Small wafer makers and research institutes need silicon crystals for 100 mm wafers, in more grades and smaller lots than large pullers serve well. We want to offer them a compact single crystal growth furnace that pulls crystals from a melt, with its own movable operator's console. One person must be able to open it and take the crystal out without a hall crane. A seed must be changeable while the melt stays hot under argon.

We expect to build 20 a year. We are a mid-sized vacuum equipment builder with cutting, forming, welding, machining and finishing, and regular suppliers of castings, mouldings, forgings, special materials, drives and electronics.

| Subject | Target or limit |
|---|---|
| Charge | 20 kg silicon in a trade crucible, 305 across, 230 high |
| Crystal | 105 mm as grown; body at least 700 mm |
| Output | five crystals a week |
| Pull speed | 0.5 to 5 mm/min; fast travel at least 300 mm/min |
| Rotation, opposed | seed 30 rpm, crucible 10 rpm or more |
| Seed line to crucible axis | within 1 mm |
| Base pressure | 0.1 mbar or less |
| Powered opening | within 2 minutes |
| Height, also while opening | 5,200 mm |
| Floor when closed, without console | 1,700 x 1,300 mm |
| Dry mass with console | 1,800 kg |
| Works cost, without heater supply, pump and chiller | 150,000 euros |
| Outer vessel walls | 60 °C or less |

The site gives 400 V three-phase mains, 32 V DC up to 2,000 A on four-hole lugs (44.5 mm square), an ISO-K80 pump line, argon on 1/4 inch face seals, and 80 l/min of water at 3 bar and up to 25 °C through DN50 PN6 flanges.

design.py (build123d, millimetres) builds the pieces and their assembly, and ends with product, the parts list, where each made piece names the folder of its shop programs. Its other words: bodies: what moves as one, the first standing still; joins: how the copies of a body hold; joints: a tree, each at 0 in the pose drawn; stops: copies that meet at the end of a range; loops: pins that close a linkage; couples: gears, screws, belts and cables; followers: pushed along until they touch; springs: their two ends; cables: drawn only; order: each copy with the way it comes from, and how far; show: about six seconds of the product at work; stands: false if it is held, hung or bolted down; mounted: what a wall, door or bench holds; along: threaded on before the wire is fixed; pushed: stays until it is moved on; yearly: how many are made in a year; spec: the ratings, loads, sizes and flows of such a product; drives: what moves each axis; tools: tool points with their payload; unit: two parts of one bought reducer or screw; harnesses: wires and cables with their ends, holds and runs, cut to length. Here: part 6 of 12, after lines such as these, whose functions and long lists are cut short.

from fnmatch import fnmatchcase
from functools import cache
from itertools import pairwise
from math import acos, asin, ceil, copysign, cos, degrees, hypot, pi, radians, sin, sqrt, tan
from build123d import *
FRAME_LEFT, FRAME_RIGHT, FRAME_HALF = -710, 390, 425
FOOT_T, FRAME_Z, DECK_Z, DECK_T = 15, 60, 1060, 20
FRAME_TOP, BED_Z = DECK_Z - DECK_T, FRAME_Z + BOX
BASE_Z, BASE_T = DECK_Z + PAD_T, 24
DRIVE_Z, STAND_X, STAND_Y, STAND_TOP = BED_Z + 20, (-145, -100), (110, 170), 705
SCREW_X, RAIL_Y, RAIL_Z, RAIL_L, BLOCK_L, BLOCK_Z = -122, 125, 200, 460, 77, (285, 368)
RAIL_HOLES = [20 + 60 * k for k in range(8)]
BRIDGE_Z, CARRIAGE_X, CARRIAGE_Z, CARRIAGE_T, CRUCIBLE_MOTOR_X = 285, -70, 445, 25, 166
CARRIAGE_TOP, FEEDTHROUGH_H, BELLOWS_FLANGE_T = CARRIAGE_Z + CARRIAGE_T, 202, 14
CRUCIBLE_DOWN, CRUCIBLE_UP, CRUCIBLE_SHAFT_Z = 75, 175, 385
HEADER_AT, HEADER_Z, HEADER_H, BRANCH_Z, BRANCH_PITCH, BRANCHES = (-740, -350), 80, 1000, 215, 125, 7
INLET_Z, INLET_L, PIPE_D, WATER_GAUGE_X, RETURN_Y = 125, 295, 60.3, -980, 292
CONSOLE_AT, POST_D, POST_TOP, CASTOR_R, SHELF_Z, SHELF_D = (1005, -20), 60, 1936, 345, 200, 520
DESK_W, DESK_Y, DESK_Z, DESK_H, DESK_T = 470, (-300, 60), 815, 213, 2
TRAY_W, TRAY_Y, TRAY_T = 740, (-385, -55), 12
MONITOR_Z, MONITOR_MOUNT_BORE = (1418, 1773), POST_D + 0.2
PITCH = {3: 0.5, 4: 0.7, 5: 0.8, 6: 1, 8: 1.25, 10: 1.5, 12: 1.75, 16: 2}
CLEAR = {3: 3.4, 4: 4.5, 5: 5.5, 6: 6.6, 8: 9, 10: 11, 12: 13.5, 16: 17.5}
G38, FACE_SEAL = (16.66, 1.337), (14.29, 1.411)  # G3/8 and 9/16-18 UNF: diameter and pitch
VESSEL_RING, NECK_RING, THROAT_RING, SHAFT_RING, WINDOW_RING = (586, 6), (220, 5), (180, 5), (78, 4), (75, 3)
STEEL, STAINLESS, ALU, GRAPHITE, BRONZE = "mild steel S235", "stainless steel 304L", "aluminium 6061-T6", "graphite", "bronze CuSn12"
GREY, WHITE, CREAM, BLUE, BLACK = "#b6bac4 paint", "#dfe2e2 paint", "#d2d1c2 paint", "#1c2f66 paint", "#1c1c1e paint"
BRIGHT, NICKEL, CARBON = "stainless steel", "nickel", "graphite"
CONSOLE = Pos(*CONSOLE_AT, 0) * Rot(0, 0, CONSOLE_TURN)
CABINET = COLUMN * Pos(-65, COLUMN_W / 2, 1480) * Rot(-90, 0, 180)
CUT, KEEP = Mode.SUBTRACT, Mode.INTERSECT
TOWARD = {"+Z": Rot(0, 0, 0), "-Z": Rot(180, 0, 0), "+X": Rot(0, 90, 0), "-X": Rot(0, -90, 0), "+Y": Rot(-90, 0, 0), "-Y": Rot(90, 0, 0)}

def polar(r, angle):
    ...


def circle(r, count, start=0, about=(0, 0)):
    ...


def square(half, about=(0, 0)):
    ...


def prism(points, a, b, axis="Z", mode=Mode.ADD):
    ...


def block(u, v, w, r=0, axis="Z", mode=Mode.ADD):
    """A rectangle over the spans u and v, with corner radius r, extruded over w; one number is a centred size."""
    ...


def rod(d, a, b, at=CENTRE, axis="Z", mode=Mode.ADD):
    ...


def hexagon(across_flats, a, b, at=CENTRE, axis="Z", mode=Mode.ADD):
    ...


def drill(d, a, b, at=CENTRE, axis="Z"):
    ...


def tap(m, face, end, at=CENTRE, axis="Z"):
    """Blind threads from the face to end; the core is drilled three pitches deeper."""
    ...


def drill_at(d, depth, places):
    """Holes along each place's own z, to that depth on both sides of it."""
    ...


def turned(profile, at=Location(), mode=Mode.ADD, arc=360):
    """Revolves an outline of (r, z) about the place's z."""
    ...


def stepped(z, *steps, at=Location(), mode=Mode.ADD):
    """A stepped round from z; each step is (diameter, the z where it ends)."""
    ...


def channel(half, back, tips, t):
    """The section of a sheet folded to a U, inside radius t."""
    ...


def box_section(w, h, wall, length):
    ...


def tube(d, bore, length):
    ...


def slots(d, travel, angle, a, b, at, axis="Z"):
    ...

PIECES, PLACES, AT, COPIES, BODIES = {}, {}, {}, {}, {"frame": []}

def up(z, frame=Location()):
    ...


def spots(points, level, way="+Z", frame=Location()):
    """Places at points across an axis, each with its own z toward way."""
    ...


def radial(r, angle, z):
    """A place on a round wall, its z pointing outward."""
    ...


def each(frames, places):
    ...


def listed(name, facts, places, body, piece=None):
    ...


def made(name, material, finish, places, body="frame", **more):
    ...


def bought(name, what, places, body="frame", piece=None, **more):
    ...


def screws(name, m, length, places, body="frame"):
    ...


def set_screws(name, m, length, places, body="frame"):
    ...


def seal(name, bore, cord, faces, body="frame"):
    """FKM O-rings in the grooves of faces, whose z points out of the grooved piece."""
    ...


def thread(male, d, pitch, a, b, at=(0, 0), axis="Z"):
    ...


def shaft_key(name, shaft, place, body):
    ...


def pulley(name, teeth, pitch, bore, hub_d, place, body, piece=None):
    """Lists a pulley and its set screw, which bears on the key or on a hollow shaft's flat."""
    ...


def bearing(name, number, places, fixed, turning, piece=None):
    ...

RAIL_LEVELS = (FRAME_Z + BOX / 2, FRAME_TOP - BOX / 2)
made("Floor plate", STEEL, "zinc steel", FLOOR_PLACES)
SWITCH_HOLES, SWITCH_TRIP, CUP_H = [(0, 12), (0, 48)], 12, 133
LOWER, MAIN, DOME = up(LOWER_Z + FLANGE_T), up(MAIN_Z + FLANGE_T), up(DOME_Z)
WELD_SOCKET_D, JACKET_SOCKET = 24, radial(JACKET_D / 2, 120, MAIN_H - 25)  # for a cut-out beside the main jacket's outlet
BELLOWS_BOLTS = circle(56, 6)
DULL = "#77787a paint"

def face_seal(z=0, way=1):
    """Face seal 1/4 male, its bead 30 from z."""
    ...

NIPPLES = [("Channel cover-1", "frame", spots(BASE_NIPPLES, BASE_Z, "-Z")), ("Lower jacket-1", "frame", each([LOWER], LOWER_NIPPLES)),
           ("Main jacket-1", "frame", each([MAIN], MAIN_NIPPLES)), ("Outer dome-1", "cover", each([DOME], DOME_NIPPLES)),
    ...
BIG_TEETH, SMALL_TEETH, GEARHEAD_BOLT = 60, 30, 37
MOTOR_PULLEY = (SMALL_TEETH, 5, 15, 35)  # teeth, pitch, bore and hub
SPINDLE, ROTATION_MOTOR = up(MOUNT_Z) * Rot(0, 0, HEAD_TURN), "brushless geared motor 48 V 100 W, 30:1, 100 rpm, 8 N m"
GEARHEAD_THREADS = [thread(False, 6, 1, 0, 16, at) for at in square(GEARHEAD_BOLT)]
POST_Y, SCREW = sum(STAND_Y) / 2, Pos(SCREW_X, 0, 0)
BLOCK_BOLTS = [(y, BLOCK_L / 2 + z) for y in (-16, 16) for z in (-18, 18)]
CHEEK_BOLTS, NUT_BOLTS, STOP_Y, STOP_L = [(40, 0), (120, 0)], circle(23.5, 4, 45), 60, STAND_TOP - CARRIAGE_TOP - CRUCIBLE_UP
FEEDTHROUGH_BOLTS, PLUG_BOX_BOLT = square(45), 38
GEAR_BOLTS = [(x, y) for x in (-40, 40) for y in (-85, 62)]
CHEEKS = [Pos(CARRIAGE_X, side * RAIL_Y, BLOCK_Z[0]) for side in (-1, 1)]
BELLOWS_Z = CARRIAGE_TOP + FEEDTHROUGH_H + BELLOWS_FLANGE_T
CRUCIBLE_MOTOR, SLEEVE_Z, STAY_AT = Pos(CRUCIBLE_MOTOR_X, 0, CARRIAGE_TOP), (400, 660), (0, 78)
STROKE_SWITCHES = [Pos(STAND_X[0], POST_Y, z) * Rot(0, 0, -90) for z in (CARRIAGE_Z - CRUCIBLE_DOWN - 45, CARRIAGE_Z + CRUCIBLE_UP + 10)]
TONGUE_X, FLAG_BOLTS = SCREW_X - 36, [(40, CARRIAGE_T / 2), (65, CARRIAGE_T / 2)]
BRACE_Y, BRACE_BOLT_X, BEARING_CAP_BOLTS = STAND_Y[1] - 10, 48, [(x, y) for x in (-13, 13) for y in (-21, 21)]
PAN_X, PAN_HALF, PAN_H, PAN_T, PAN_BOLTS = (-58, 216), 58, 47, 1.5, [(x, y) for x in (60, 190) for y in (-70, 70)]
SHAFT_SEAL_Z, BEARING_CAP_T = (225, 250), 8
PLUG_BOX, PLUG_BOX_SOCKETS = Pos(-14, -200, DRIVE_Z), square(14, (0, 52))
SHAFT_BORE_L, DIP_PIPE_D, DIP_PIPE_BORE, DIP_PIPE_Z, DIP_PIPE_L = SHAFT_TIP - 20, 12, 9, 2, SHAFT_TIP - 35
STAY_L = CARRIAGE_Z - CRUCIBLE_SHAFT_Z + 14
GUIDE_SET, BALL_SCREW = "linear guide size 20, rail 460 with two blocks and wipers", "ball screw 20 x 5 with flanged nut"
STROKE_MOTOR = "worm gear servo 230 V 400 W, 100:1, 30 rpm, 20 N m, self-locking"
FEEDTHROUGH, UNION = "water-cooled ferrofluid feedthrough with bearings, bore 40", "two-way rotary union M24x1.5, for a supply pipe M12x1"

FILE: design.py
screws("Rail screw", 5, 20, each(AT["Guide rail"], spots([(0, z) for z in RAIL_HOLES], 9, "+X")))
bought("Guide block", GUIDE_SET, [Pos(STAND_X[1], side * RAIL_Y, z) for side in (-1, 1) for z in BLOCK_Z], "carriage", finish="steel", grams=320,
       threads=[thread(False, 5, PITCH[5], 30, 23, at, "X") for at in BLOCK_BOLTS])
made("Carriage cheek", ALU, "#4a4644 paint", CHEEKS, "carriage")
screws("Block screw", 5, 20, each(AT["Guide block"], spots(BLOCK_BOLTS, 44, "+X")), "carriage")
made("Carriage plate", ALU, WHITE, up(CARRIAGE_Z), "carriage")
screws("Carriage screw", 8, 40, each(CHEEKS, spots(CHEEK_BOLTS, CARRIAGE_TOP - BLOCK_Z[0])), "carriage")
bought("Ball screw", BALL_SCREW, up(BRIDGE_Z, SCREW), "ball screw", material="steel C45", finish="steel", threads=[thread(True, 15, 1, -3, 7)])
bought("Ball nut", BALL_SCREW, up(CARRIAGE_Z, SCREW), "carriage", material="steel C45", finish="steel")
screws("Ball nut screw", 6, 25, spots(NUT_BOLTS, CARRIAGE_Z - 10, "-Z", SCREW), "carriage")
for ring, carrier in (("outer", "frame"), ("inner", "ball screw")):  # back to back; 10 kN along the screw each way
    bought(f"Screw bearing {ring}", "angular contact ball bearing 7002 A", [up(BRIDGE_Z + z, SCREW) for z in (7, 16)], carrier, material="bearing steel 100Cr6", finish="steel")
bearing("Top bearing", "6002", up(STAND_TOP + 21, SCREW), "frame", "ball screw", "Bearing 6002")
bought("Screw lock nut", "lock nut KM2 M15x1", up(BRIDGE_Z + 2, SCREW), "ball screw", material="steel C45", finish="steel", threads=[thread(False, 15, 1, 0, 5)])
made("Bearing cap", STEEL, "blackened steel", [up(BRIDGE_Z + 25, SCREW), up(STAND_TOP + 30, SCREW)])
screws("Bearing cap screw", 4, 16, each(AT["Bearing cap"], spots(BEARING_CAP_BOLTS, BEARING_CAP_T)))
shaft_key("Screw key", 14, up(BRIDGE_Z - 70, SCREW), "ball screw")
bought("Stroke motor case", STROKE_MOTOR, up(DRIVE_Z, SCREW), finish="#5c5e60 paint", grams=8500)
bought("Stroke motor output", STROKE_MOTOR, up(DRIVE_Z + 88, SCREW), "ball screw", finish="steel", grams=240)
screws("Stroke motor screw", 8, 25, spots(GEAR_BOLTS, DRIVE_Z + 8, frame=SCREW))
listed("Stroke limit switch", PIECES["Limit switch"], STROKE_SWITCHES, "frame", "Limit switch")
screws("Stroke switch screw", 5, 35, each(STROKE_SWITCHES, spots(SWITCH_HOLES, -28, "-Y")))
bought("Plug box", "sensor junction box, four M12 sockets", PLUG_BOX, finish="black plastic", grams=220)
screws("Plug box screw", 5, 20, spots(circle(PLUG_BOX_BOLT, 2), 4, frame=PLUG_BOX))
bought("Feedthrough case", FEEDTHROUGH, up(CARRIAGE_TOP), "carriage", finish=NICKEL, grams=11000,
       threads=[thread(False, 8, PITCH[8], 0, 18, at) for at in FEEDTHROUGH_BOLTS] + [thread(False, 6, 1, FEEDTHROUGH_H, FEEDTHROUGH_H - 14, at) for at in BELLOWS_BOLTS])
bought("Feedthrough sleeve", FEEDTHROUGH, up(SLEEVE_Z[0]), "crucible", finish=BRIGHT, grams=2300)
screws("Feedthrough screw", 8, 40, spots(FEEDTHROUGH_BOLTS, CARRIAGE_Z, "-Z"), "carriage")
made("Crucible shaft", STAINLESS, BRIGHT, up(CRUCIBLE_SHAFT_Z), "crucible", threads=[thread(True, 40, 1.5, 0, 18), thread(False, 24, 1.5, 0, 16)])
bought("Crucible shaft seal", "ORING 34.7x3", [up(CRUCIBLE_SHAFT_Z + z) for z in SHAFT_SEAL_Z], "crucible", "O-ring 34.7x3", material="rubber FKM")
listed("Shaft nut", PIECES["Lock nut"], up(SLEEVE_Z[0] - 9), "crucible", "Lock nut")
bought("Union rotor", UNION, up(CRUCIBLE_SHAFT_Z), "crucible", material="brass C360", finish="brass", threads=[thread(True, 24, 1.5, 0, 14), thread(False, DIP_PIPE_D, 1, 14, DIP_PIPE_Z)])
made("Dip pipe", STAINLESS, BRIGHT, up(CRUCIBLE_SHAFT_Z + DIP_PIPE_Z), "crucible", threads=[thread(True, DIP_PIPE_D, 1, 0, 15)])
bought("Union body", UNION, up(CRUCIBLE_SHAFT_Z), "carriage", material="brass C360", finish="brass")
bought("Union stay", f"hexagon standoff M6x{STAY_L}, male and female", Pos(*STAY_AT, CARRIAGE_Z), "carriage", material="steel C45", finish="zinc steel",
       threads=[thread(True, 6, 1, 0, 12), thread(False, 6, 1, -STAY_L, 14 - STAY_L)])
screws("Union screw", 6, 12, spots([STAY_AT], CRUCIBLE_SHAFT_Z - 20, "-Z"), "carriage")
bought("Crucible motor case", ROTATION_MOTOR + ", long shaft", CRUCIBLE_MOTOR, "carriage", finish=BLACK, grams=2400, threads=GEARHEAD_THREADS)
bought("Crucible motor shaft", ROTATION_MOTOR + ", long shaft", CRUCIBLE_MOTOR * TOWARD["-Z"], "crucible motor", finish="steel", grams=100)
screws("Crucible motor screw", 6, 20, spots(square(GEARHEAD_BOLT), -9, "-Z", CRUCIBLE_MOTOR), "carriage")
pulley("Crucible pulley", BIG_TEETH, 5, 55, 74, up(SLEEVE_Z[0] + 1), "crucible")
pulley("Crucible motor pulley", *MOTOR_PULLEY, Pos(CRUCIBLE_MOTOR_X, 0, SLEEVE_Z[0] + 1), "crucible motor", "Motor pulley")
listed("Crucible belt", PIECES["Short belt"], up(SLEEVE_Z[0] + 16), "carriage", "Short belt")
made("Belt pan", "steel DC01", BLACK, up(CARRIAGE_Z), "carriage")
made("Stroke flag", "steel DC01", "zinc steel", Pos(TONGUE_X, 0, CARRIAGE_Z), "carriage")
screws("Pan screw", 5, 10, spots(PAN_BOLTS, CARRIAGE_Z - PAN_T, "-Z"), "carriage")
screws("Flag screw", 5, 10, spots(FLAG_BOLTS, -2, "-X", AT["Stroke flag"][0]), "carriage")
made("Bellows flange", STAINLESS, BRIGHT, [up(CARRIAGE_TOP + FEEDTHROUGH_H), up(BASE_Z) * TOWARD["-Z"]], ["carriage", "frame"])
made("Shaft bellows", "stainless steel 316L", "steel", up(BELLOWS_Z), "carriage")
seal("Bellows seal", *SHAFT_RING, [f * TOWARD["-Z"] for f in AT["Bellows flange"]], ["carriage", "frame"])
screws("Bellows screw", 6, 25, each(AT["Bellows flange"], spots(BELLOWS_BOLTS, BELLOWS_FLANGE_T)), ["carriage"] * 6 + ["frame"] * 6)


# ---------------------------------------------------------------- cooling water: supply header with seven valves, return header
HEADER, HEADER_W, HEADER_D = Pos(*HEADER_AT, HEADER_Z), 60, 80
HEADER_FACE = HEADER_AT[0] - HEADER_W / 2
BRANCH_LEVELS = [BRANCH_Z + BRANCH_PITCH * k for k in range(BRANCHES)]
BRANCH_PLACES = spots([(HEADER_AT[1], z) for z in BRANCH_LEVELS], HEADER_FACE, "-X")
INLET, SOCKET_L = Pos(HEADER_FACE, HEADER_AT[1], INLET_Z) * TOWARD["-X"], 25
GAUGE_SOCKET = Pos(WATER_GAUGE_X, HEADER_AT[1], INLET_Z + PIPE_D / 2 - 2)
RETURN, RETURN_L = Pos(FRAME_RIGHT - 40, RETURN_Y, BED_Z + PIPE_D / 2) * TOWARD["-X"], 1100
RETURN_PORTS = [(0, z) for z in (390, 465, 610)] + [(-60, 800 + 45 * k) for k in range(4)]
RETURN_SOCKETS = [radial(PIPE_D / 2 - 2, angle, z) for angle, z in RETURN_PORTS]
SENSOR_SOCKET, FLOW_SWITCH_L = radial(PIPE_D / 2 - 2, 0, 1000), 80
VALVES = [f"water valve {k + 1}" for k in range(BRANCHES)]


def make_supply_header():
    with BuildPart() as p:
        box_section(HEADER_W, HEADER_D, 3, HEADER_H)
        drill(WELD_SOCKET_D, -HEADER_W, 0, [(0, z - HEADER_Z) for z in BRANCH_LEVELS], "X")
        drill(50, -HEADER_W, 0, [(0, INLET_Z - HEADER_Z)], "X")
    return p.part


def make_header_cap():
    with BuildPart() as p:
        block(HEADER_W, HEADER_D, (0, 4), 6)
    return p.part


def make_inlet_pipe():
    with BuildPart() as p:
        tube(PIPE_D, PIPE_D - 6, INLET_L - 16)
        drill(WELD_SOCKET_D, 0, PIPE_D, [(0, HEADER_FACE - WATER_GAUGE_X)], "X")
    return p.part


def make_return_header():
    with BuildPart() as p:
        tube(PIPE_D, PIPE_D - 6, RETURN_L)
        drill_at(WELD_SOCKET_D, 8, [SENSOR_SOCKET, *RETURN_SOCKETS])
    return p.part


def make_water_flange():
    """EN 1092-1, DN 50, PN 6."""
    with BuildPart() as p:
        stepped(0, (140, 14), (90, 16))
        drill(PIPE_D - 6, 0, 16)
        drill(14, 0, 16, circle(55, 4, 45))
    return p.part


def make_weld_socket():
    with BuildPart() as p:
        rod(WELD_SOCKET_D, -3, SOCKET_L)
        stepped(-3, (12, SOCKET_L - 12), (G38[0], SOCKET_L), mode=CUT)
    return p.part


def make_valve_body():
    with BuildPart() as p:
        stepped(-10, (G38[0], 0), (24, 14), (32, 46), (22, 62), (12, 95))
        hexagon(26, 0, 12)
        hexagon(26, 48, 60)
        rod(14, -22, 0, [(0, 30)], "X")
        drill(8, -10, 95)
        drill(16.1, -9, 9, [(0, 30)], "X")
        drill(8.1, -22, 0, [(0, 30)], "X")
    return p.part


def make_valve_lever():
    with BuildPart() as p:
        rod(16, -8.95, 8.95, [(0, 30)], "X")
        rod(8, -26, 0, [(0, 30)], "X")
        block(14, (22, 88), (-27, -23), 5, "X")
        drill(8, 0, 60)
    return p.part


def make_water_gauge():
    with BuildPart() as p:
        stepped(-10, (G38[0], 0), (18, 60))
        hexagon(24, 0, 22)
        turned([(0, -18), (47, -18, 5), (47, 12), (50, 12), (50, 18), (44, 18), (44, 15), (0, 15)], Pos(0, 0, 100) * TOWARD["+Y"])
    return p.part


def make_water_sensor():
    with BuildPart() as p:
        stepped(-40, (8, -10), (G38[0], 0), (20, 18), (34, 70))
        hexagon(22, 0, 10)
    return p.part


def make_flow_switch():
    """Its reed contact is shut while water flows; the sprung piston is left out."""
    with BuildPart() as p:
        stepped(-10, (G38[0], 0), (22, 47), (12, FLOW_SWITCH_L))
        hexagon(24, 0, 10)
        block(16, (8, 20), (18, 42), 2)
        drill(8, -10, FLOW_SWITCH_L)
    return p.part


BALL_VALVE = "ball valve G3/8 with tail for 12 mm hose"
made("Supply header", STAINLESS, WHITE, HEADER)
made("Header cap", STAINLESS, WHITE, [up(-4, HEADER), up(HEADER_H, HEADER)])
made("Inlet pipe", STAINLESS, WHITE, INLET)
made("Return header", STAINLESS, DULL, RETURN)
listed("Return cap", PIECES["Header cap"], RETURN * Pos((HEADER_D - PIPE_D) / 2, 0, -4) * Rot(0, 0, 90), "frame", "Header cap")  # it stands on the cross rail
bought("Water flange", "welding flange DN50 PN6", [up(INLET_L - 16, INLET), up(RETURN_L, RETURN)], material=STAINLESS, finish=GREY)
bought("Weld socket", "weld socket G3/8", BRANCH_PLACES + [GAUGE_SOCKET] + each([RETURN], [SENSOR_SOCKET, *RETURN_SOCKETS]) + [MAIN * JACKET_SOCKET], material=STAINLESS, finish=BRIGHT,
       threads=[thread(False, *G38, SOCKET_L, SOCKET_L - 12)])
bought("Water valve", BALL_VALVE, [up(SOCKET_L, b) for b in BRANCH_PLACES], material="brass CW617N", finish=NICKEL, threads=[thread(True, *G38, 0, -10)])
bought("Valve lever", BALL_VALVE, AT["Water valve"], VALVES, material=STAINLESS, finish="#4a4a4c paint")
bought("Water gauge", "pressure gauge 100, 0 to 6 bar, G3/8", up(SOCKET_L, GAUGE_SOCKET) * Rot(0, 0, 45), finish=BRIGHT, grams=480, threads=[thread(True, *G38, 0, -10)])
# One cut-out sits in the mixed return. Base plate and barrels take half of the heat in one circuit, and have their own at its hot end
bought("Water sensor", "temperature sensor G3/8 with cut-out at 50 C, 24 V 1 W", [up(SOCKET_L, at) for at in (RETURN * SENSOR_SOCKET, MAIN * JACKET_SOCKET)], finish=BRIGHT, grams=190,
       threads=[thread(True, *G38, 0, -10)])
bought("Flow switch", "flow switch G3/8 with tail for 12 mm hose, 3 l/min, reed contact 24 V 0.5 A", [up(SOCKET_L, RETURN * at) for at in RETURN_SOCKETS], finish="brass", grams=150,
       threads=[thread(True, *G38, 0, -10)])  # one in each circuit's return
made("Water nipple", STAINLESS, BRIGHT, [at for _, _, places in NIPPLES for at in places], [body for _, body, places in NIPPLES for _ in places])
NIPPLE_HOSTS = [host for host, _, places in NIPPLES for _ in places]


# ---------------------------------------------------------------- argon: two mass flow controllers behind the left rear leg
# The first feeds the lid. While the flap is shut it fills the receiving chamber, and the second goes on purging the melt through the cover's neck
GAS_PLATE, GAS_PLATE_T, GAS_BOLTS = Pos(FRAME_LEFT - 35, FRAME_HALF, 400), 4, [(-9, -34.5), (9, 34.5)]
GAS_END, GAS_X = 32, (0, -45)
FLOW_CONTROLLERS, GAS_HOLES = [GAS_PLATE * Pos(x, GAS_PLATE_T + 12.7, 0) for x in GAS_X], [(x + u, z) for x in GAS_X for u, z in GAS_BOLTS]


def make_gas_plate():
    with BuildPart() as p:
        block((GAS_X[1] - 25, 85), 100, (0, GAS_PLATE_T), 6, "Y")
        drill(CLEAR[4], 0, GAS_PLATE_T, GAS_HOLES, "Y")
    return p.part


def make_flow_controller():
    """The gas enters from below."""
    with BuildPart() as p:
        block(25.4, (-12.7, 12.7), 78)
        block(28, (12.7, 105), 76, 2)
        face_seal(GAS_END)
        face_seal(-GAS_END, -1)
        drill(4, -12.7, -3.7, GAS_BOLTS, "Y")
    return p.part


made("Gas plate", STEEL, GREY, GAS_PLATE)
bought("Flow controller", "argon mass flow controller 120 l/min with shut-off valve, RS-485, 24 V 6 W", FLOW_CONTROLLERS, finish="aluminium", grams=900,
       threads=[thread(False, 4, PITCH[4], -12.7, -3.7, at, "Y") for at in GAS_BOLTS] + [thread(True, *FACE_SEAL, 57.2 * way, 46.3 * way) for way in (-1, 1)])
screws("Flow controller screw", 4, 12, spots(GAS_HOLES, 0, "-Y", GAS_PLATE))
listed("Gas hose end", PIECES["Argon hose end"], [unit * end for end in (up(GAS_END), up(-GAS_END) * TOWARD["-Z"]) for unit in FLOW_CONTROLLERS], "frame", "Argon hose end")


# ---------------------------------------------------------------- console on castors
STAR_ANGLES, STAR_TOP, SHELF_T = [10 + 72 * k for k in range(5)], SHELF_Z - 6, 6
POST_Z, SHELF_BOLTS, COLLAR_BOLTS = STAR_TOP - 56, circle(50, 4, 45), circle(44, 4, 45)
DESK, DESK_TOP = up(DESK_Z, CONSOLE), DESK_Z + DESK_H + DESK_T
DESK_BOLTS = [(x, y) for x in (-DESK_W / 2 + 14, DESK_W / 2 - 14) for y in (-270, -90, 35)]
DESK_FRONT_BOLTS = [(x, z) for x in (-DESK_W / 2 + 14, DESK_W / 2 - 14) for z in (30, DESK_H - 30)]
BUTTONS = [(-140, -22), (52, -22), (146, -22)]
MONITORS = [CONSOLE * Pos(0, -45, z) for z in MONITOR_Z]
MONITOR_SIZES, MOUNT_PLATE_BOLTS = ((428, 340), (358, 296)), [(x, z) for x in (-29, 29) for z in (-15, 15)]
PENDANT = CONSOLE * Pos(-DESK_W / 2 - 62, -130, DESK_Z - 50) * Rot(0, -42, 0)
BACKUP_AT, BACKUP_W, BACKUP_Y, BACKUP_H = (-142, -59), 152, (-230, 150), 240
COMPUTER_AT, COMPUTER_W, COMPUTER_Y, COMPUTER_H, GEAR_TURN = (137, -92), 140, (-175, 115), 460, -11
DESK_STUD, SHELF_STUDS, STAR_SCREW = (75, 35), [(5, 95), (62, 55)], (0, POST_Z + 28)
VESA_100 = square(50)
HOLSTER_BOLTS = [(-180, 50), (-180, 100)]
DESK_HOLES, LID_HOLE, DESK_SOCKET, DESK_RAIL_Y, POST_HOLE_Z, TOWER_SCREW_Z = [(-90, -20), (130, -20)], (-56, 25), (190, 20), -200, 70, -10
ROW_BOLTS, CLINCH_HOLE = circle(55, 2), 5.4
DESK_RAIL_BOLTS = [(x, DESK_RAIL_Y) for x, _ in ROW_BOLTS]


def make_star_base():
    with BuildPart() as leg:
        with BuildLine(Plane.XZ):
            path = FilletPolyline((40, STAR_TOP - 26), (CASTOR_R - 45, STAR_TOP - 22), (CASTOR_R, 92), radius=105)
        with BuildSketch(Plane(path @ 0, x_dir=(0, 1, 0), z_dir=path % 0)):
            Ellipse(22, 17)
        sweep()
    with BuildPart() as p:
        rod(130, STAR_TOP - 64, STAR_TOP)
        with PolarLocations(0, len(STAR_ANGLES), STAR_ANGLES[0]):
            add(leg.part)
        rod(30, 72, 100, circle(CASTOR_R, 5, STAR_ANGLES[0]))
        drill(11, 72, 94, circle(CASTOR_R, 5, STAR_ANGLES[0]))
        drill(POST_D + 0.2, POST_Z, STAR_TOP)
        drill(8, -70, 0, [STAR_SCREW], "Y")
        drill(6, STAR_TOP - 16, STAR_TOP, SHELF_BOLTS)
    return p.part


def make_castor_fork():
    with BuildPart() as p:
        prism([(12, 72), (-12, 72), (-46, 48, 10), (-36, 16, 8), (0, 20, 8), (12, 50)], -8, 8, "Y")
        rod(11, 72, 92)
        drill(8.1, -8, 8, [(-18, 30)], "Y")
    return p.part


def make_castor_wheel():
    with BuildPart() as p:
        turned([(0, -24), (30, -24, 5), (30, -8.1), (4, -8.1), (4, 8.1), (30, 8.1), (30, 24, 5), (0, 24)], Pos(-18, 0, 30) * TOWARD["+Y"])
    return p.part


def make_console_shelf():
    with BuildPart() as p:
        tube(SHELF_D, POST_D + 1, SHELF_T)
        drill(CLEAR[6], 0, SHELF_T, SHELF_BOLTS)
    return p.part


def make_console_post():
    with BuildPart() as p:
        tube(POST_D, POST_D - 6, POST_TOP - POST_Z)
        drill(16, -POST_D, 0, [(0, DESK_Z + POST_HOLE_Z - POST_Z)], "Y")
        drill(CLEAR[4], 0, POST_D, [(0, POST_TOP + TOWER_SCREW_Z - POST_Z)], "Y")
    return p.part


def make_desk_collar():
    with BuildPart() as p:
        stepped(-40, (76, -10), (104, 0))
        drill(POST_D + 0.1, -40, 0)
        drill(6, -10, 0, COLLAR_BOLTS)
        drill(8, 0, 40, [(0, -26)], "Y")
    return p.part


def make_desk_tub():
    mid, half = sum(DESK_Y) / 2, (DESK_Y[1] - DESK_Y[0]) / 2
    with BuildPart() as p:
        prism([(y + mid, *rest) for y, *rest in channel(half, 0, DESK_H, DESK_T)], DESK_T - DESK_W / 2, DESK_W / 2 - DESK_T, "X")
        drill(POST_D + 1, 0, DESK_T)
        drill(CLEAR[6], 0, DESK_T, COLLAR_BOLTS)
        drill(50, 0, DESK_T, DESK_HOLES)
        drill(20.5, 0, DESK_T, [DESK_SOCKET])
        drill(CLINCH_HOLE, 0, DESK_T, DESK_RAIL_BOLTS)
        drill(CLEAR[4], DESK_Y[0], DESK_Y[0] + DESK_T, DESK_FRONT_BOLTS, "Y")
    return p.part


def desk_side(side):
    """One flange takes the lid, the other the tub's front."""
    edge, inner, lip = (side * (DESK_W / 2 - inward) for inward in (0, DESK_T, 26))
    front = DESK_Y[0] + DESK_T
    block((edge, inner), (front + 4, DESK_Y[1]), (0, DESK_H - 6))
    prism([(edge, 100), (edge, DESK_H, 4), (lip, DESK_H), (lip, DESK_H - DESK_T), (inner, DESK_H - DESK_T, 2), (inner, 100)], front + 6, DESK_Y[1] - 3, "Y")
    prism([(edge, 0), (edge, front, 4), (lip, front), (lip, front + DESK_T), (inner, front + DESK_T, 2), (inner, 0)], 5, DESK_H - 6)
    drill(CLINCH_HOLE, DESK_H - DESK_T, DESK_H, DESK_BOLTS)
    drill(CLINCH_HOLE, front, front + DESK_T, DESK_FRONT_BOLTS, "Y")


def make_left_desk_side():
    with BuildPart() as p:
        desk_side(-1)
        drill(CLINCH_HOLE, -DESK_W, 0, HOLSTER_BOLTS, "X")
    return p.part


def make_right_desk_side():
    with BuildPart() as p:
        desk_side(1)
    return p.part


def make_clinch_nut():
    with BuildPart() as p:
        stepped(-0.9, (CLINCH_HOLE, 0), (7.9, 2))
        drill(4, -0.9, 2)
    return p.part


def make_desk_lid():
    with BuildPart() as p:
        block(DESK_W, DESK_Y, (0, DESK_T), 3)
        drill(POST_D + 1, 0, DESK_T)
        drill(22.5, 0, DESK_T, BUTTONS)
        drill(50, 0, DESK_T, [LID_HOLE])
        drill(CLEAR[4], 0, DESK_T, DESK_BOLTS)
    return p.part


TRAY_BOLTS = [at for at in DESK_BOLTS if at[1] < TRAY_Y[1]]


def make_keyboard_tray():
    with BuildPart() as p:
        block(TRAY_W, TRAY_Y, (0, TRAY_T), 10)
        drill(CLEAR[4], 0, TRAY_T, TRAY_BOLTS)
        drill(8, TRAY_T - 5, TRAY_T, TRAY_BOLTS)
        drill(22, 0, TRAY_T, [(45, -330)])  # for the keyboard's cable
    return p.part


def make_keyboard():
    with BuildPart() as p:
        block(556, 170, (0, 16), 8)
        for x, columns in ((-90, 15), (132, 3), (222, 4)):
            with Locations((x, 0, 20)):
                with GridLocations(23.5, 24, columns, 6):
                    Box(19, 19, 8)
    return p.part


def make_mouse():
    with BuildPart() as p:
        with BuildSketch():
            Ellipse(58, 34)
        extrude(amount=38)
        prism([(-60, 0), (60, 0), (60, 12), (15, 44, 60), (-60, 18)], -40, 40, "Y", KEEP)
        rod(20, -4, 4, [(-25, 27)], "Y")
    return p.part


def make_button(cap):
    with BuildPart() as p:
        stepped(-45, (20, -14), (22, 0), (29, 10), (20, 14), (cap, 28))
    return p.part


def make_monitor_mount():
    with BuildPart() as p:
        block(76, (8, 85), 50, 3)
        drill(MONITOR_MOUNT_BORE, -25, 25, [(0, 45)])
        drill(8, 45, 85, axis="Y")
        tap(5, 8, 18, MOUNT_PLATE_BOLTS, "Y")
    return p.part


def make_monitor_plate():
    """VESA 100."""
    with BuildPart() as p:
        block(120, 120, (0, 8), 8, "Y")
        drill(CLEAR[4], 0, 8, VESA_100, "Y")
        drill(CLEAR[5], 0, 8, MOUNT_PLATE_BOLTS, "Y")
        drill(9.5, 0, 5.5, MOUNT_PLATE_BOLTS, "Y")
    return p.part


def make_monitor(w, h, ledge=False):
    with BuildPart() as p:
        block(w, h, (-48, -22), 5, "Y")
        if ledge:
            block(w, (-51, -47), (8 - h / 2, 16 - h / 2))
        block(w - 90, h - 80, (-22, 0), 25, "Y")
        block(w - 34, (22 - h / 2, h / 2 - 17), (-48, -43), 0, "Y", CUT)
        drill(4, -10, 0, VESA_100, "Y")
    return p.part


def make_screen(w, h):
    with BuildPart() as p:
        block(w - 34, (22 - h / 2, h / 2 - 17), (-45, -43), 0, "Y")
    return p.part


TOWER_BASE_H, LENS_H = 320, 87


def make_tower_base():
    with BuildPart() as p:
        turned([(0, -20), (26.8, -20), (26.8, 0), (30, 0), (30, 4), (18, 14), (10, 16), (10, 160), (28, 178), (45, 180), (45, TOWER_BASE_H - 12), (34, TOWER_BASE_H), (0, TOWER_BASE_H)])
        with Locations((0, 0, 238)):
            with PolarLocations(45, 16):
                Box(6, 6, 18, mode=CUT)
        turned([(44, 198), (45, 198), (45, 200), (44, 200)], mode=CUT)  # the seam of the buzzer's housing
        drill(4, 16, 27, [(0, TOWER_SCREW_Z)], "Y")
    return p.part


def make_tower_lens():
    with BuildPart() as p:
        turned([(0, 0), (32, 0), (32, LENS_H, 3), (0, LENS_H)])
    return p.part


def cased(width, height, span, bezel):
    """A sheet case and its front moulding, with a seam all round between them."""
    front, back = span
    for part in ((front, front + bezel), (front + bezel + 2, back)):
        block(width, (0, height), part, 8, "Y")
    block(width - 3, (1.5, height - 1.5), span, 6.5, "Y")


def make_power_backup():
    front = BACKUP_Y[0]
    with BuildPart() as p:
        cased(BACKUP_W, BACKUP_H, BACKUP_Y, 40)
        block(72, (125, 175), (front, front + 2), 4, "Y", CUT)
        rod(14, front - 3, front + 1, [(0, 108)], "Y")
        rod(8, front + 1, front + 2, [(x, 158) for x in (-20, 0, 20)], "Y")
        with Locations(*[(x, front, BACKUP_H / 2) for x in (-48, 48)]):
            Box(2, 3, BACKUP_H - 16, mode=CUT)
    return p.part


def make_computer():
    with BuildPart() as p:
        cased(COMPUTER_W, COMPUTER_H, COMPUTER_Y, 30)
        block(COMPUTER_W - 36, (-120, 40), (COMPUTER_H - 5, COMPUTER_H), 12, mode=CUT)  # a tray in its top
        block(116, (222, 445), (-175, -171), 5, "Y", CUT)
        block(120, (180, 214), (-180, -174), 8, "Y")
        rod(16, -182, -179, [(0, 197)], "Y")
        with Locations(*[(0, -175, z) for z in range(30, 170, 18)]):
            Box(104, 5, 5, mode=CUT)
    return p.part


def make_computer_front():
    with BuildPart() as p:
        block(116, (222, 445), (-177, -171), 5, "Y")
        rod(10, -179, -177, [(48, 258)], "Y")
    return p.part


def make_pendant():
    with BuildPart() as p:
        prism([(-42, 110, 12), (42, 110, 12), (42, 10), (30, -10), (22, -125, 10), (-30, -125, 10), (-42, -10)], -20, 20, "Y")
        rod(16, -24, -19, [(x, z) for x in (-18, 18) for z in (60, 88)], "Y")
        rod(26, 40, 56, [(0, 82)], "X")
        drill(10, -20, 20, [(-43 + 2 * k, -26 - 19 * k) for k in range(5)], "Y")  # finger grooves
    return p.part


def make_holster():
    edge = -DESK_W / 2
    with BuildPart() as p:
        block((edge - 3, edge), (-192, -150), (25, 115))
        prism([(edge, 25), (edge, 75), (edge - 54, 0), (edge - 94, -60), (edge - 64, -85), (edge - 4, -20), (edge - 4, 25)], -153, -150, "Y")
        drill(CLEAR[4], edge - 3, edge, HOLSTER_BOLTS, "X")
    return p.part


CASTORS = [CONSOLE * Pos(*polar(CASTOR_R, a), 0) * Rot(0, 0, 45) for a in STAR_ANGLES]
VESA_THREADS = [thread(False, 4, PITCH[4], 0, -10, at, "Y") for at in VESA_100]
TOWER, COMPUTER, HAND_UNIT = "signal tower 24 V 6 W, three colours, with buzzer and pole", "industrial computer 230 V 250 W", "jog pendant 24 V with magnetic holder"
bought("Star base", "five-star base 700, polished", CONSOLE, material="aluminium A380", finish="chrome",
       threads=[thread(False, 6, 1, STAR_TOP, STAR_TOP - 16, at) for at in SHELF_BOLTS] + [thread(False, 8, PITCH[8], -64, -POST_D / 2, STAR_SCREW, "Y")])
bought("Castor fork", "twin castor 60 with stem 11", CASTORS, material="PA6", finish="#505052 plastic")
bought("Castor wheel", "twin castor 60 with stem 11", CASTORS, material="PA6", finish="black plastic")
made("Console shelf", STEEL, GREY, up(STAR_TOP, CONSOLE))
screws("Shelf screw", 6, 20, spots(SHELF_BOLTS, SHELF_Z, frame=CONSOLE))
made("Console post", "stainless steel 304", "chrome", up(POST_Z, CONSOLE))
made("Desk collar", ALU, "aluminium", DESK)
set_screws("Post screw", 8, 16, spots([(0, z) for z in (DESK_Z - 26, *MONITOR_Z)], POST_D / 2 + 16, "+Y", CONSOLE))
set_screws("Star screw", 8, 16, spots([STAR_SCREW], -POST_D / 2 - 16, "-Y", CONSOLE))
made("Desk tub", "steel DC01", CREAM, DESK)
made("Left desk side", "steel DC01", CREAM, DESK)
made("Right desk side", "steel DC01", CREAM, DESK)
screws("Desk collar screw", 6, 12, spots(COLLAR_BOLTS, DESK_T, frame=DESK))
made("Desk lid", "steel DC01", CREAM, up(DESK_H, DESK))
made("Keyboard tray", "phenolic laminate", "#d9dadc plastic", up(DESK_TOP, CONSOLE))
bought("Clinch nut", "CLINCH M4", spots(HOLSTER_BOLTS, DESK_T - DESK_W / 2, "+X", DESK) + spots(DESK_BOLTS, DESK_H - DESK_T, "-Z", DESK) + spots(DESK_RAIL_BOLTS, 0, "-Z", DESK)
       + spots(DESK_FRONT_BOLTS, DESK_Y[0] + 2 * DESK_T, "+Y", DESK))
screws("Desk front screw", 4, 8, spots(DESK_FRONT_BOLTS, DESK_Y[0], "-Y", DESK))
screws("Tray screw", 4, 16, spots(TRAY_BOLTS, DESK_TOP + TRAY_T - 5, frame=CONSOLE))
screws("Desk screw", 4, 8, spots([at for at in DESK_BOLTS if at not in TRAY_BOLTS], DESK_TOP, frame=CONSOLE))
bought("Keyboard", "large-key keyboard, USB 5 V", CONSOLE * Pos(-82, -292, DESK_TOP + TRAY_T), finish="#23282c plastic", grams=950)
bought("Mouse", "mouse, USB 5 V", CONSOLE * Pos(296, -320, DESK_TOP + TRAY_T), finish="black plastic", grams=100)
BUTTON_PLACES, BUTTON_THREAD = spots(BUTTONS, DESK_TOP, frame=CONSOLE), [thread(True, 22, 1, 0, -14)]
bought("Start button", "push button 22, 24 V", BUTTON_PLACES[0], finish="#a89878 plastic", grams=50, threads=BUTTON_THREAD)
bought("Mode switch", "selector switch 22, 24 V", BUTTON_PLACES[1], finish="black plastic", grams=50, threads=BUTTON_THREAD)
bought("Stop button", "emergency stop button 22, two break contacts", BUTTON_PLACES[2], finish="#8c2830 plastic", grams=70, threads=BUTTON_THREAD)
bought("Button nut", "lock ring M22x1", [up(-DESK_T - 8, at) for at in BUTTON_PLACES], piece="Lock ring", material="PA6", finish="black plastic", threads=[thread(False, 22, 1, 0, 8)])
made("Monitor mount", ALU, BLACK, MONITORS)
made("Monitor plate", ALU, BLACK, MONITORS)
screws("Monitor plate screw", 5, 10, each(MONITORS, spots(MOUNT_PLATE_BOLTS, 5.5, "-Y")))
bought("Lower monitor", "monitor 19 inch 230 V 30 W", MONITORS[0], finish="#2a2c2e plastic", grams=3600, threads=VESA_THREADS)
bought("Lower screen", "monitor 19 inch 230 V 30 W", MONITORS[0], finish="white plastic", grams=600)
bought("Upper monitor", "monitor 17 inch 230 V 25 W", MONITORS[1], finish="black plastic", grams=2800, threads=VESA_THREADS)
bought("Upper screen", "monitor 17 inch 230 V 25 W", MONITORS[1], finish="#343c3a plastic", grams=450)
screws("Monitor screw", 4, 16, each(MONITORS, spots(VESA_100, 8, "+Y")))
bought("Tower base", TOWER, up(POST_TOP, CONSOLE), finish="#cfccc6 plastic", grams=600, threads=[thread(False, 4, PITCH[4], 26.8, 16, (0, TOWER_SCREW_Z), "Y")])
screws("Tower screw", 4, 12, spots([(0, POST_TOP + TOWER_SCREW_Z)], POST_D / 2, "+Y", CONSOLE))
for level, (lens, colour) in enumerate((("Green lens", "#1fa08c"), ("Amber lens", "#d08c20"), ("Red lens", "#a81c28"))):
    bought(lens, TOWER, up(POST_TOP + TOWER_BASE_H + LENS_H * level, CONSOLE), finish=colour + " plastic", grams=90)
bought("Power backup", "uninterruptible supply 230 V 1 kVA", CONSOLE * Pos(*BACKUP_AT, SHELF_Z) * Rot(0, 0, GEAR_TURN), finish="#b4b2ae plastic", grams=11000)
bought("Computer", COMPUTER, CONSOLE * Pos(*COMPUTER_AT, SHELF_Z) * Rot(0, 0, GEAR_TURN), finish="#77767a paint", grams=8000)
bought("Computer front", COMPUTER, AT["Computer"], finish="black plastic", grams=120)
bought("Holster", HAND_UNIT, DESK, finish=CREAM, grams=150)
bought("Pendant", HAND_UNIT, PENDANT, finish="#c6c3b2 plastic", grams=420)
screws("Holster screw", 4, 8, spots(HOLSTER_BOLTS, -DESK_W / 2 - 3, "-X", DESK))


# ---------------------------------------------------------------- drive cabinet on the column's back
# Its frame: x across, y up, z out toward the door
CABINET_W, CABINET_H, CABINET_D, CABINET_T, CABINET_LIP, CABINET_END_T = 220, 1100, 135, 1.5, 14, 4
CABINET_SIDE, CABINET_BOLTS = CABINET_W / 2 - CABINET_T, [(x, y) for x in (0, -80) for y in (45, CABINET_H - 45)]
GASKET_GAP, DOOR_RIM, DOOR_LAP = 3, 16, 3.5
CABINET_FRONT = CABINET_D + GASKET_GAP + CABINET_T
CABINET_PIVOT, CABINET_HINGE_Y, CABINET_SWING, LATCHES = (120, 122), (230, 870), 120, [(-72, 215), (-72, 750)]
ISOLATOR_AT, FAN_AT, FAN_BOLT, DOOR_SWITCH_AT = (150, 98), (1048, 70), 35.75, (550, 100)
ISOLATOR_BOLTS, DOOR_SWITCH_BOLTS = circle(18, 2), circle(10, 2)
FAN_SLOTS = [(FAN_AT[0] + 7 * k, FAN_AT[1]) for k in range(-4, 5)]
INLET_SLOTS = [(18 + 7 * k, FAN_AT[1]) for k in range(9)]
EARTH_STUDS = [Pos(70, 45, CABINET_T), Pos(CABINET_SIDE, 1020, 105) * TOWARD["-X"], Pos(60, 920, CABINET_FRONT - CABINET_T) * TOWARD["-Z"],
               Pos(-CABINET_W / 2, 30, 105) * TOWARD["-X"]]
FRAME_STUDS = [Pos(-425, 225, DECK_Z), Pos(40, FRAME_HALF, RAIL_LEVELS[0] + 32) * TOWARD["+Y"]]

# The mounting plate: four rails and a fifth row between six cross ducts, and a main duct beside them
PANEL_W, PANEL_Y, PANEL_T, PANEL_GAP = 186, (70, 995), 3, 10
PANEL = up(CABINET_T + PANEL_GAP + PANEL_T, CABINET)
DUCT_H, MAIN_DUCT_W, CROSS_DUCT_W, DUCT_Y = 60, 40, 25, (90, 215, 375, 550, 750, 975)
DUCT_PITCH, DUCT_SLOT, WIRE_Z, SHOULDER_Z = 20, 12, 44, 62
MAIN_DUCT_X, MAIN_DUCT_Y, MAIN_DUCT_L = (PANEL_W - MAIN_DUCT_W) / 2, (DUCT_Y[0] + DUCT_Y[-1]) / 2, DUCT_Y[-1] - DUCT_Y[0] + CROSS_DUCT_W
ROW_X, ROW_L, ROW_Y = -MAIN_DUCT_W / 2, PANEL_W - MAIN_DUCT_W, [(a + b) / 2 for a, b in zip(DUCT_Y, DUCT_Y[1:])]
MAIN_DUCT_BOLTS, RAIL_H = [(x, 0) for x in (-420, 0, 420)], 7.5
PANEL_BOLTS = [(x, y + 24) for x in (-82, 44) for y in (DUCT_Y[0], DUCT_Y[3], DUCT_Y[5] - 46)]
SERVO_AT, SERVO_BOLTS = (20, ROW_Y[4]), [(-8, -81), (-8, 81)]
BOARD_AT, BOARD_W, BOARD_H, BOARD_T, BOARD_GAP = (-46, ROW_Y[4]), 88, 130, 1.6, 10
BOARD_BOLTS = [(x, y) for x in (5 - BOARD_W / 2, BOARD_W / 2 - 5) for y in (5 - BOARD_H / 2, BOARD_H / 2 - 5)]
RAILS = spots([(ROW_X, y) for y in ROW_Y[:4]], 0, frame=PANEL) + [DESK * Pos(0, DESK_RAIL_Y, DESK_T)]
ROW_START = (-66, -66, -66, -66, -55)


def phases(motor):
    return f"{motor}_U {motor}_V {motor}_W"


def feedback(motor):
    return f"{motor}_5V {motor}_D- {motor}_GND {motor}_D+"


def labelled(labels, nets):
    return " ".join(f"{label}={net}" for label, net in zip(labels.split(), nets.split()))


def drive_signals(motor):
    """Bus, encoder and the two end switches, which stop the drive without the controller; the rotations have none."""
    return "A=BUS_A B=BUS_B " + labelled("E1 E2 E3 E4", feedback(motor)) + f" LO={motor}_LOW HI={motor}_HIGH"


# Panel sockets: thread and barrel of each size; then each socket's size, its column and row in floor or roof, and the nets of its pins
SOCKET_SIZES, SOCKET_X, SOCKET_Z, SOCKET_OUT, SOCKET_IN = {"M12": (16, 12), "M17": (16, 17), "M23": (20, 23)}, (-80, -40, 0, 40, 80), (28, 66, 104), 16, 10
LINK_NETS = "+24V 0V BUS_A BUS_B STOP_11 STOP_12 STOP_21 STOP_22 RESET_33 RESET_34"
FLOOR_SOCKETS = {"mains": ("M23", 4, 2, "L1 L2 L3 N PE"), "console mains": ("M17", 4, 1, "4L2 N PE"), "lift": ("M17", 3, 2, phases("LIFT") + " PE"),
                 "stroke": ("M17", 3, 1, phases("STROKE") + " PE"), "crucible": ("M17", 2, 2, phases("CRUCIBLE") + " PE"), "link": ("M23", 1, 2, LINK_NETS),
                 "stroke encoder": ("M12", 2, 1, feedback("STROKE")), "crucible encoder": ("M12", 1, 1, feedback("CRUCIBLE")),
                 "plug box": ("M12", 0, 2, "+24V STROKE_HIGH 0V STROKE_LOW WATER_FLOW WATER_HEAT"), "rectifier": ("M12", 0, 1, "HEAT_23 BUS_B HEAT_24 BUS_A"),
                 "throttle": ("M12", 1, 0, "SAFE_24V BUS_B 0V BUS_A +24V PUMP"), "lift switches": ("M12", 4, 0, "+24V LIFT_HIGH 0V LIFT_LOW"),
                 "gauges": ("M12", 0, 0, "+24V PYROMETER 0V PRESSURE"), "gas": ("M12", 2, 0, "+24V BUS_B 0V BUS_A"), "valve and switch": ("M12", 3, 0, "+24V ROUGH 0V LIFT_CLEAR")}

ROOF_SOCKETS = {"swing": ("M17", 4, 0, phases("SWING") + " PE"), "seed": ("M17", 3, 0, phases("SEED") + " PE"), "pull": ("M17", 4, 1, phases("PULL") + " PE"),
                "flap": ("M17", 2, 0, "FLAP_M1 FLAP_M2 +24V FLAP_OPEN FLAP_SHUT"), "seed encoder": ("M12", 3, 1, feedback("SEED")),
                "swing switches": ("M12", 2, 1, "+24V SWING_OUT 0V SWING_HOME"), "head": ("M12", 4, 2, feedback("PULL") + " +24V 0V WEIGHT DRUM PULL_LOW PULL_HIGH"),
                "valve box": ("M12", 3, 2, "+24V DOOR_SHUT 0V VACUUM"), "camera": ("M12", 1, 0, "+24V BUS_B 0V BUS_A")}
SOCKETS = FLOOR_SOCKETS | ROOF_SOCKETS

# Switchgear: what is bought, its width, height and depth, grams and colour
GEAR = {"Distribution block": ("distribution block 500 V 24 A, 24 ways", (33, 50, 55), 60, "#8c9094"),
        "Motor breaker": ("circuit breaker 400 V C4, three poles", (52.5, 85, 72), 330, "#dcdcd6"),
        "Line breaker": ("circuit breaker 230 V C6, one pole", (17.5, 85, 72), 110, "#dcdcd6"),
        "Contactor": ("contactor 400 V 9 A, four poles and a mirror contact, coil 24 V 3 W", (45, 70, 80), 290, "#55585c"),
        "Safety relay": ("two-channel safety relay 24 V 2 W, three contacts 6 A", (22.5, 100, 112), 180, "#e0b818"),
        "Reversing starter": ("reversing starter with overload trip and safe stop 400 V 0.6 A, control 24 V", (22.5, 100, 112), 210, "#3c7858"),
        "Flap relay": ("reversing relay 24 V 2 A", (22.5, 100, 112), 110, "#3c7858"),
        "Water relay": ("relay with forced contacts 6 A, coil 24 V 1 W", (16, 90, 72), 70, "#e0b818"),
        "Control supply": ("power supply 230 V to 24 V 3.8 A, loss 7 W", (40, 100, 108), 420, "#a8acb0"),
        "Motor supply": ("power supply 230 V to 48 V 10 A, loss 18 W", (48, 125, 112), 830, "#a8acb0"),
        "Brushless drive": ("servo drive 48 V 5 A with RS-485 and safe torque off, loss 5 W", (20, 125, 85), 240, "#24262a"),
        "Servo drive": ("servo drive 230 V 2.8 A with RS-485 and safe torque off, loss 25 W", (40, 150, 112), 900, "#24262a"),
        "Controller": ("programmable controller 24 V 8 W with Ethernet and RS-485", (110, 100, 80), 420, "#4c5860")}

# Each device: its piece, its rail, and label=net of the terminals on top and underneath; a distribution block is named after its net
BLOCKS, BLOCK_WAYS = ("0V", "+24V", "N", "PE"), 12
DEVICES = {
    **{net: ("Distribution block", 0, *(" ".join(f"{k + 1 + BLOCK_WAYS * side}={net}" for k in range(BLOCK_WAYS)) for side in (0, 1))) for net in BLOCKS},
    "F3": ("Line breaker", 1, "2=4L2", "1=1L2"),
    "F2": ("Line breaker", 1, "2=3L1", "1=1L1"),
    "F1": ("Motor breaker", 1, "2=2L1 4=2L2 6=2L3", "1=1L1 3=1L2 5=1L3"),
    "K1": ("Contactor", 1, "1=2L1 3=2L2 5=2L3 7=3L1 21=RESET_34 A1=SAFE_24V", "2=5L1 4=5L2 6=5L3 8=6L1 22=MIRROR A2=0V"),
    "K0": ("Safety relay", 2, "A1=+24V A2=0V 13=+24V 14=DOOR_24V 23=HEAT_23 24=HEAT_LINK 33=+24V 34=GUARD_24V",
           "S11=STOP_11 S12=STOP_12 S21=STOP_21 S22=STOP_22 S33=RESET_33 S34=MIRROR"),
    "K4": ("Flap relay", 2, "P=SAFE_24V M=0V R=FLAP_CW L=FLAP_CCW", "M1=FLAP_M1 M2=FLAP_M2"),
    "G1": ("Control supply", 2, "P=+24V M=0V", "L=4L2 N=N PE=PE"),
    **{tag: ("Reversing starter", 2, f"US=STO_24V M=0V R={motor}_CW L={motor}_CCW", "L1=5L1 L2=5L2 L3=5L3 " + labelled("T1 T2 T3", phases(motor)))
       for tag, motor in (("K2", "LIFT"), ("K3", "SWING"))},
    "K5": ("Water relay", 3, "A1=WATER_FLOW A2=0V", "13=HEAT_LINK 14=HEAT_24"),
    **{tag: ("Brushless drive", 3, drive_signals(motor), labelled("U V W", phases(motor)) + " P=+48V M=RETURN_48V STO=STO_24V COM=0V")
       for tag, motor in (("T2", "CRUCIBLE"), ("T3", "SEED"), ("T4", "PULL"))},
    "G2": ("Motor supply", 3, "P=+48V M=RETURN_48V", "L=6L1 N=N PE=PE"),
    "T1": ("Servo drive", None, drive_signals("STROKE"), "L=6L1 N=N PE=PE " + labelled("U V W", phases("STROKE")) + " STO=STO_24V COM=0V"),
    "A1": ("Controller", 4, "L=+24V M=0V A=BUS_A B=BUS_B I0=MODE Q0=GREEN Q1=AMBER Q2=RED Q3=BUZZER", ""),
}

# The interface board's plugs: supply and bus, twelve switches, six outputs and two solenoids, five signals of 0 to 10 V
BOARD_PLUGS = {"J1": "+24V 0V BUS_A BUS_B",
               "J2": "LIFT_LOW LIFT_HIGH SWING_HOME SWING_OUT LIFT_CLEAR STO_24V FLAP_OPEN FLAP_SHUT DOOR_SHUT WATER_FLOW DRUM SAFE_24V",
               "J3": "LIFT_CW LIFT_CCW SWING_CW SWING_CCW FLAP_CW FLAP_CCW ROUGH PUMP",
               "J4": "PRESSURE VACUUM PYROMETER WEIGHT WATER_HEAT"}
BOARD_PLUG_AT = {"J1": (-14, 57), "J2": (-11, -57), "J3": (16, 57), "J4": (24.5, -57)}


def make_cabinet_body():
    half, t = CABINET_W / 2, CABINET_T
    right = [(half, 0, 2 * t), (half, CABINET_D, 2 * t), (half - CABINET_LIP, CABINET_D), (half - CABINET_LIP, CABINET_D - t), (half - t, CABINET_D - t, t), (half - t, t, t)]
    with BuildPart() as p:
        prism(right + [(-x, *rest) for x, *rest in right[::-1]], CABINET_END_T, CABINET_H - CABINET_END_T, "Y")
        drill(CLEAR[8], 0, t, CABINET_BOLTS)
        drill(22.5, 0, half, [ISOLATOR_AT], "X")
        drill(CLEAR[4], 0, half, circle(18, 2, 0, ISOLATOR_AT), "X")
        slots(4, 56, 90, 0, half, INLET_SLOTS, "X")
        slots(4, 56, 90, -half, 0, FAN_SLOTS, "X")
        drill(CLEAR[4], -half, 0, square(FAN_BOLT, FAN_AT) + circle(10, 2, 0, DOOR_SWITCH_AT), "X")
    return p.part


def socket_plate(sockets):
    block(CABINET_W, (0, CABINET_D), (0, CABINET_END_T), 2 * CABINET_T, "Y")
    for size, column, row, _ in sockets.values():
        drill(SOCKET_SIZES[size][0], 0, CABINET_END_T, [(SOCKET_X[column], SOCKET_Z[row])], "Y")


def make_cabinet_floor():
    with BuildPart() as p:
        socket_plate(FLOOR_SOCKETS)
    return p.part


def make_cabinet_roof():
    with BuildPart() as p:
        socket_plate(ROOF_SOCKETS)
    return p.part


def make_cabinet_door():
    half_w, half_h, t = CABINET_W / 2 + DOOR_LAP, CABINET_H / 2 + DOOR_LAP, CABINET_T
    with BuildPart() as p:
        prism(channel(half_w, CABINET_FRONT, CABINET_FRONT - DOOR_RIM, t), 3 * t - DOOR_LAP, CABINET_H + DOOR_LAP - 3 * t, "Y")
        prism([(y + CABINET_H / 2, *rest) for y, *rest in channel(half_h, CABINET_FRONT, CABINET_FRONT - DOOR_RIM, t)], 3 * t - half_w, half_w - 3 * t, "X")
        drill(22.5, CABINET_D, CABINET_FRONT, LATCHES)
    return p.part


def make_cabinet_gasket():
    """Squeezed by a third."""
    with BuildPart() as p:
        block(CABINET_W - 8, (0, CABINET_H), (-1.5 * GASKET_GAP, 0), 6)
        block(CABINET_W - 24, (8, CABINET_H - 8), (-1.5 * GASKET_GAP, 0), 2, mode=CUT)
    return p.part


def make_cabinet_hinge_pin():
    """The half on the body, with the lug that stops the door."""
    with BuildPart() as p:
        prism([(0, 0), (12, 0), (12, -7), (-4, -16), (-10, -16), (-10, -3)], -30, 0, "Y")
        block((7, 12), (-7, 0), (0, 30), axis="Y")
        rod(10, -30, 0, axis="Y")
        rod(4.95, 0, 24, axis="Y")
    return p.part


def make_cabinet_hinge_cap():
    reach = CABINET_W / 2 + DOOR_LAP - CABINET_PIVOT[0]
    with BuildPart() as p:
        prism([(0, 0), (reach, reach * tan(radians(CABINET_SWING))), (reach, 2)], 0, 30, "Y")
        rod(10, 0, 30, axis="Y")
        drill(5, 0, 26, axis="Y")
    return p.part


def make_latch_case():
    with BuildPart() as p:
        stepped(-16, (28, -CABINET_T), (22, 9))
        stepped(-16, (10.1, -2), (18.2, 9), mode=CUT)
    return p.part


def make_latch_cam():
    """Turned by a square key; its tongue rides up behind the body's lip on a ramp."""
    grip = CABINET_D - CABINET_T - CABINET_FRONT
    with BuildPart() as p:
        stepped(-17, (10, -1.95), (18, 1))
        block(8, 8, (1, 8))
        prism([(9, -16.05), (-17, -16.05), (-23, grip), (-33, grip), (-33, grip - 3), (-25, grip - 3), (-19, -19), (9, -19)], -8, 8, "Y")
        prism([(-28, grip), (-33, grip), (-33, grip - 2.5)], -8, 8, "Y", CUT)
        for side in (-1, 1):
            prism([(3 * side, grip), (8 * side, grip), (8 * side, grip - 2.5)], -33, -23, "X", CUT)
    return p.part


def make_socket(size):
    m, barrel = SOCKET_SIZES[size]
    with BuildPart() as p:
        stepped(-SOCKET_IN, (m, 0), (barrel, SOCKET_OUT))
        hexagon(m + 5, 0, 4)
        drill(0.1 * barrel, 6, SOCKET_OUT, circle(0.22 * barrel, 4, 45) + [(0, 0)])
    return p.part


def make_isolator():
    with BuildPart() as p:
        block(52, 44, (-44, 0), 3)
        drill(4, -10, 0, ISOLATOR_BOLTS)
        for side in (-1, 1):
            drill(4, 26 * side, 22 * side, [(y, -30) for y in (-12, 0, 12)], "X")
    return p.part


def make_isolator_handle():
    with BuildPart() as p:
        block(48, 48, (CABINET_T, 6), 4)
        stepped(0, (22, 6), (26, 14))
        block(9, 40, (14, 28), 3)
        drill(CLEAR[4], 0, 6, ISOLATOR_BOLTS)
        drill(6, -5, 5, [(13, 21)], "X")  # for a padlock
    return p.part


def make_cabinet_fan():
    with BuildPart() as p:
        block(80, 80, (-25, 0), 4)
        drill(76, -25, 0)
        drill(4, -12, 0, square(FAN_BOLT))
        rod(32, -23, 0)
        with PolarLocations(27, 4):
            Box(24, 3, 3, align=(Align.CENTER, Align.CENTER, Align.MAX))
        with Locations((0, 0, -13)):
            with PolarLocations(25, 7):
                Box(22, 18, 1.2, rotation=(40, 0, 0))
    return p.part
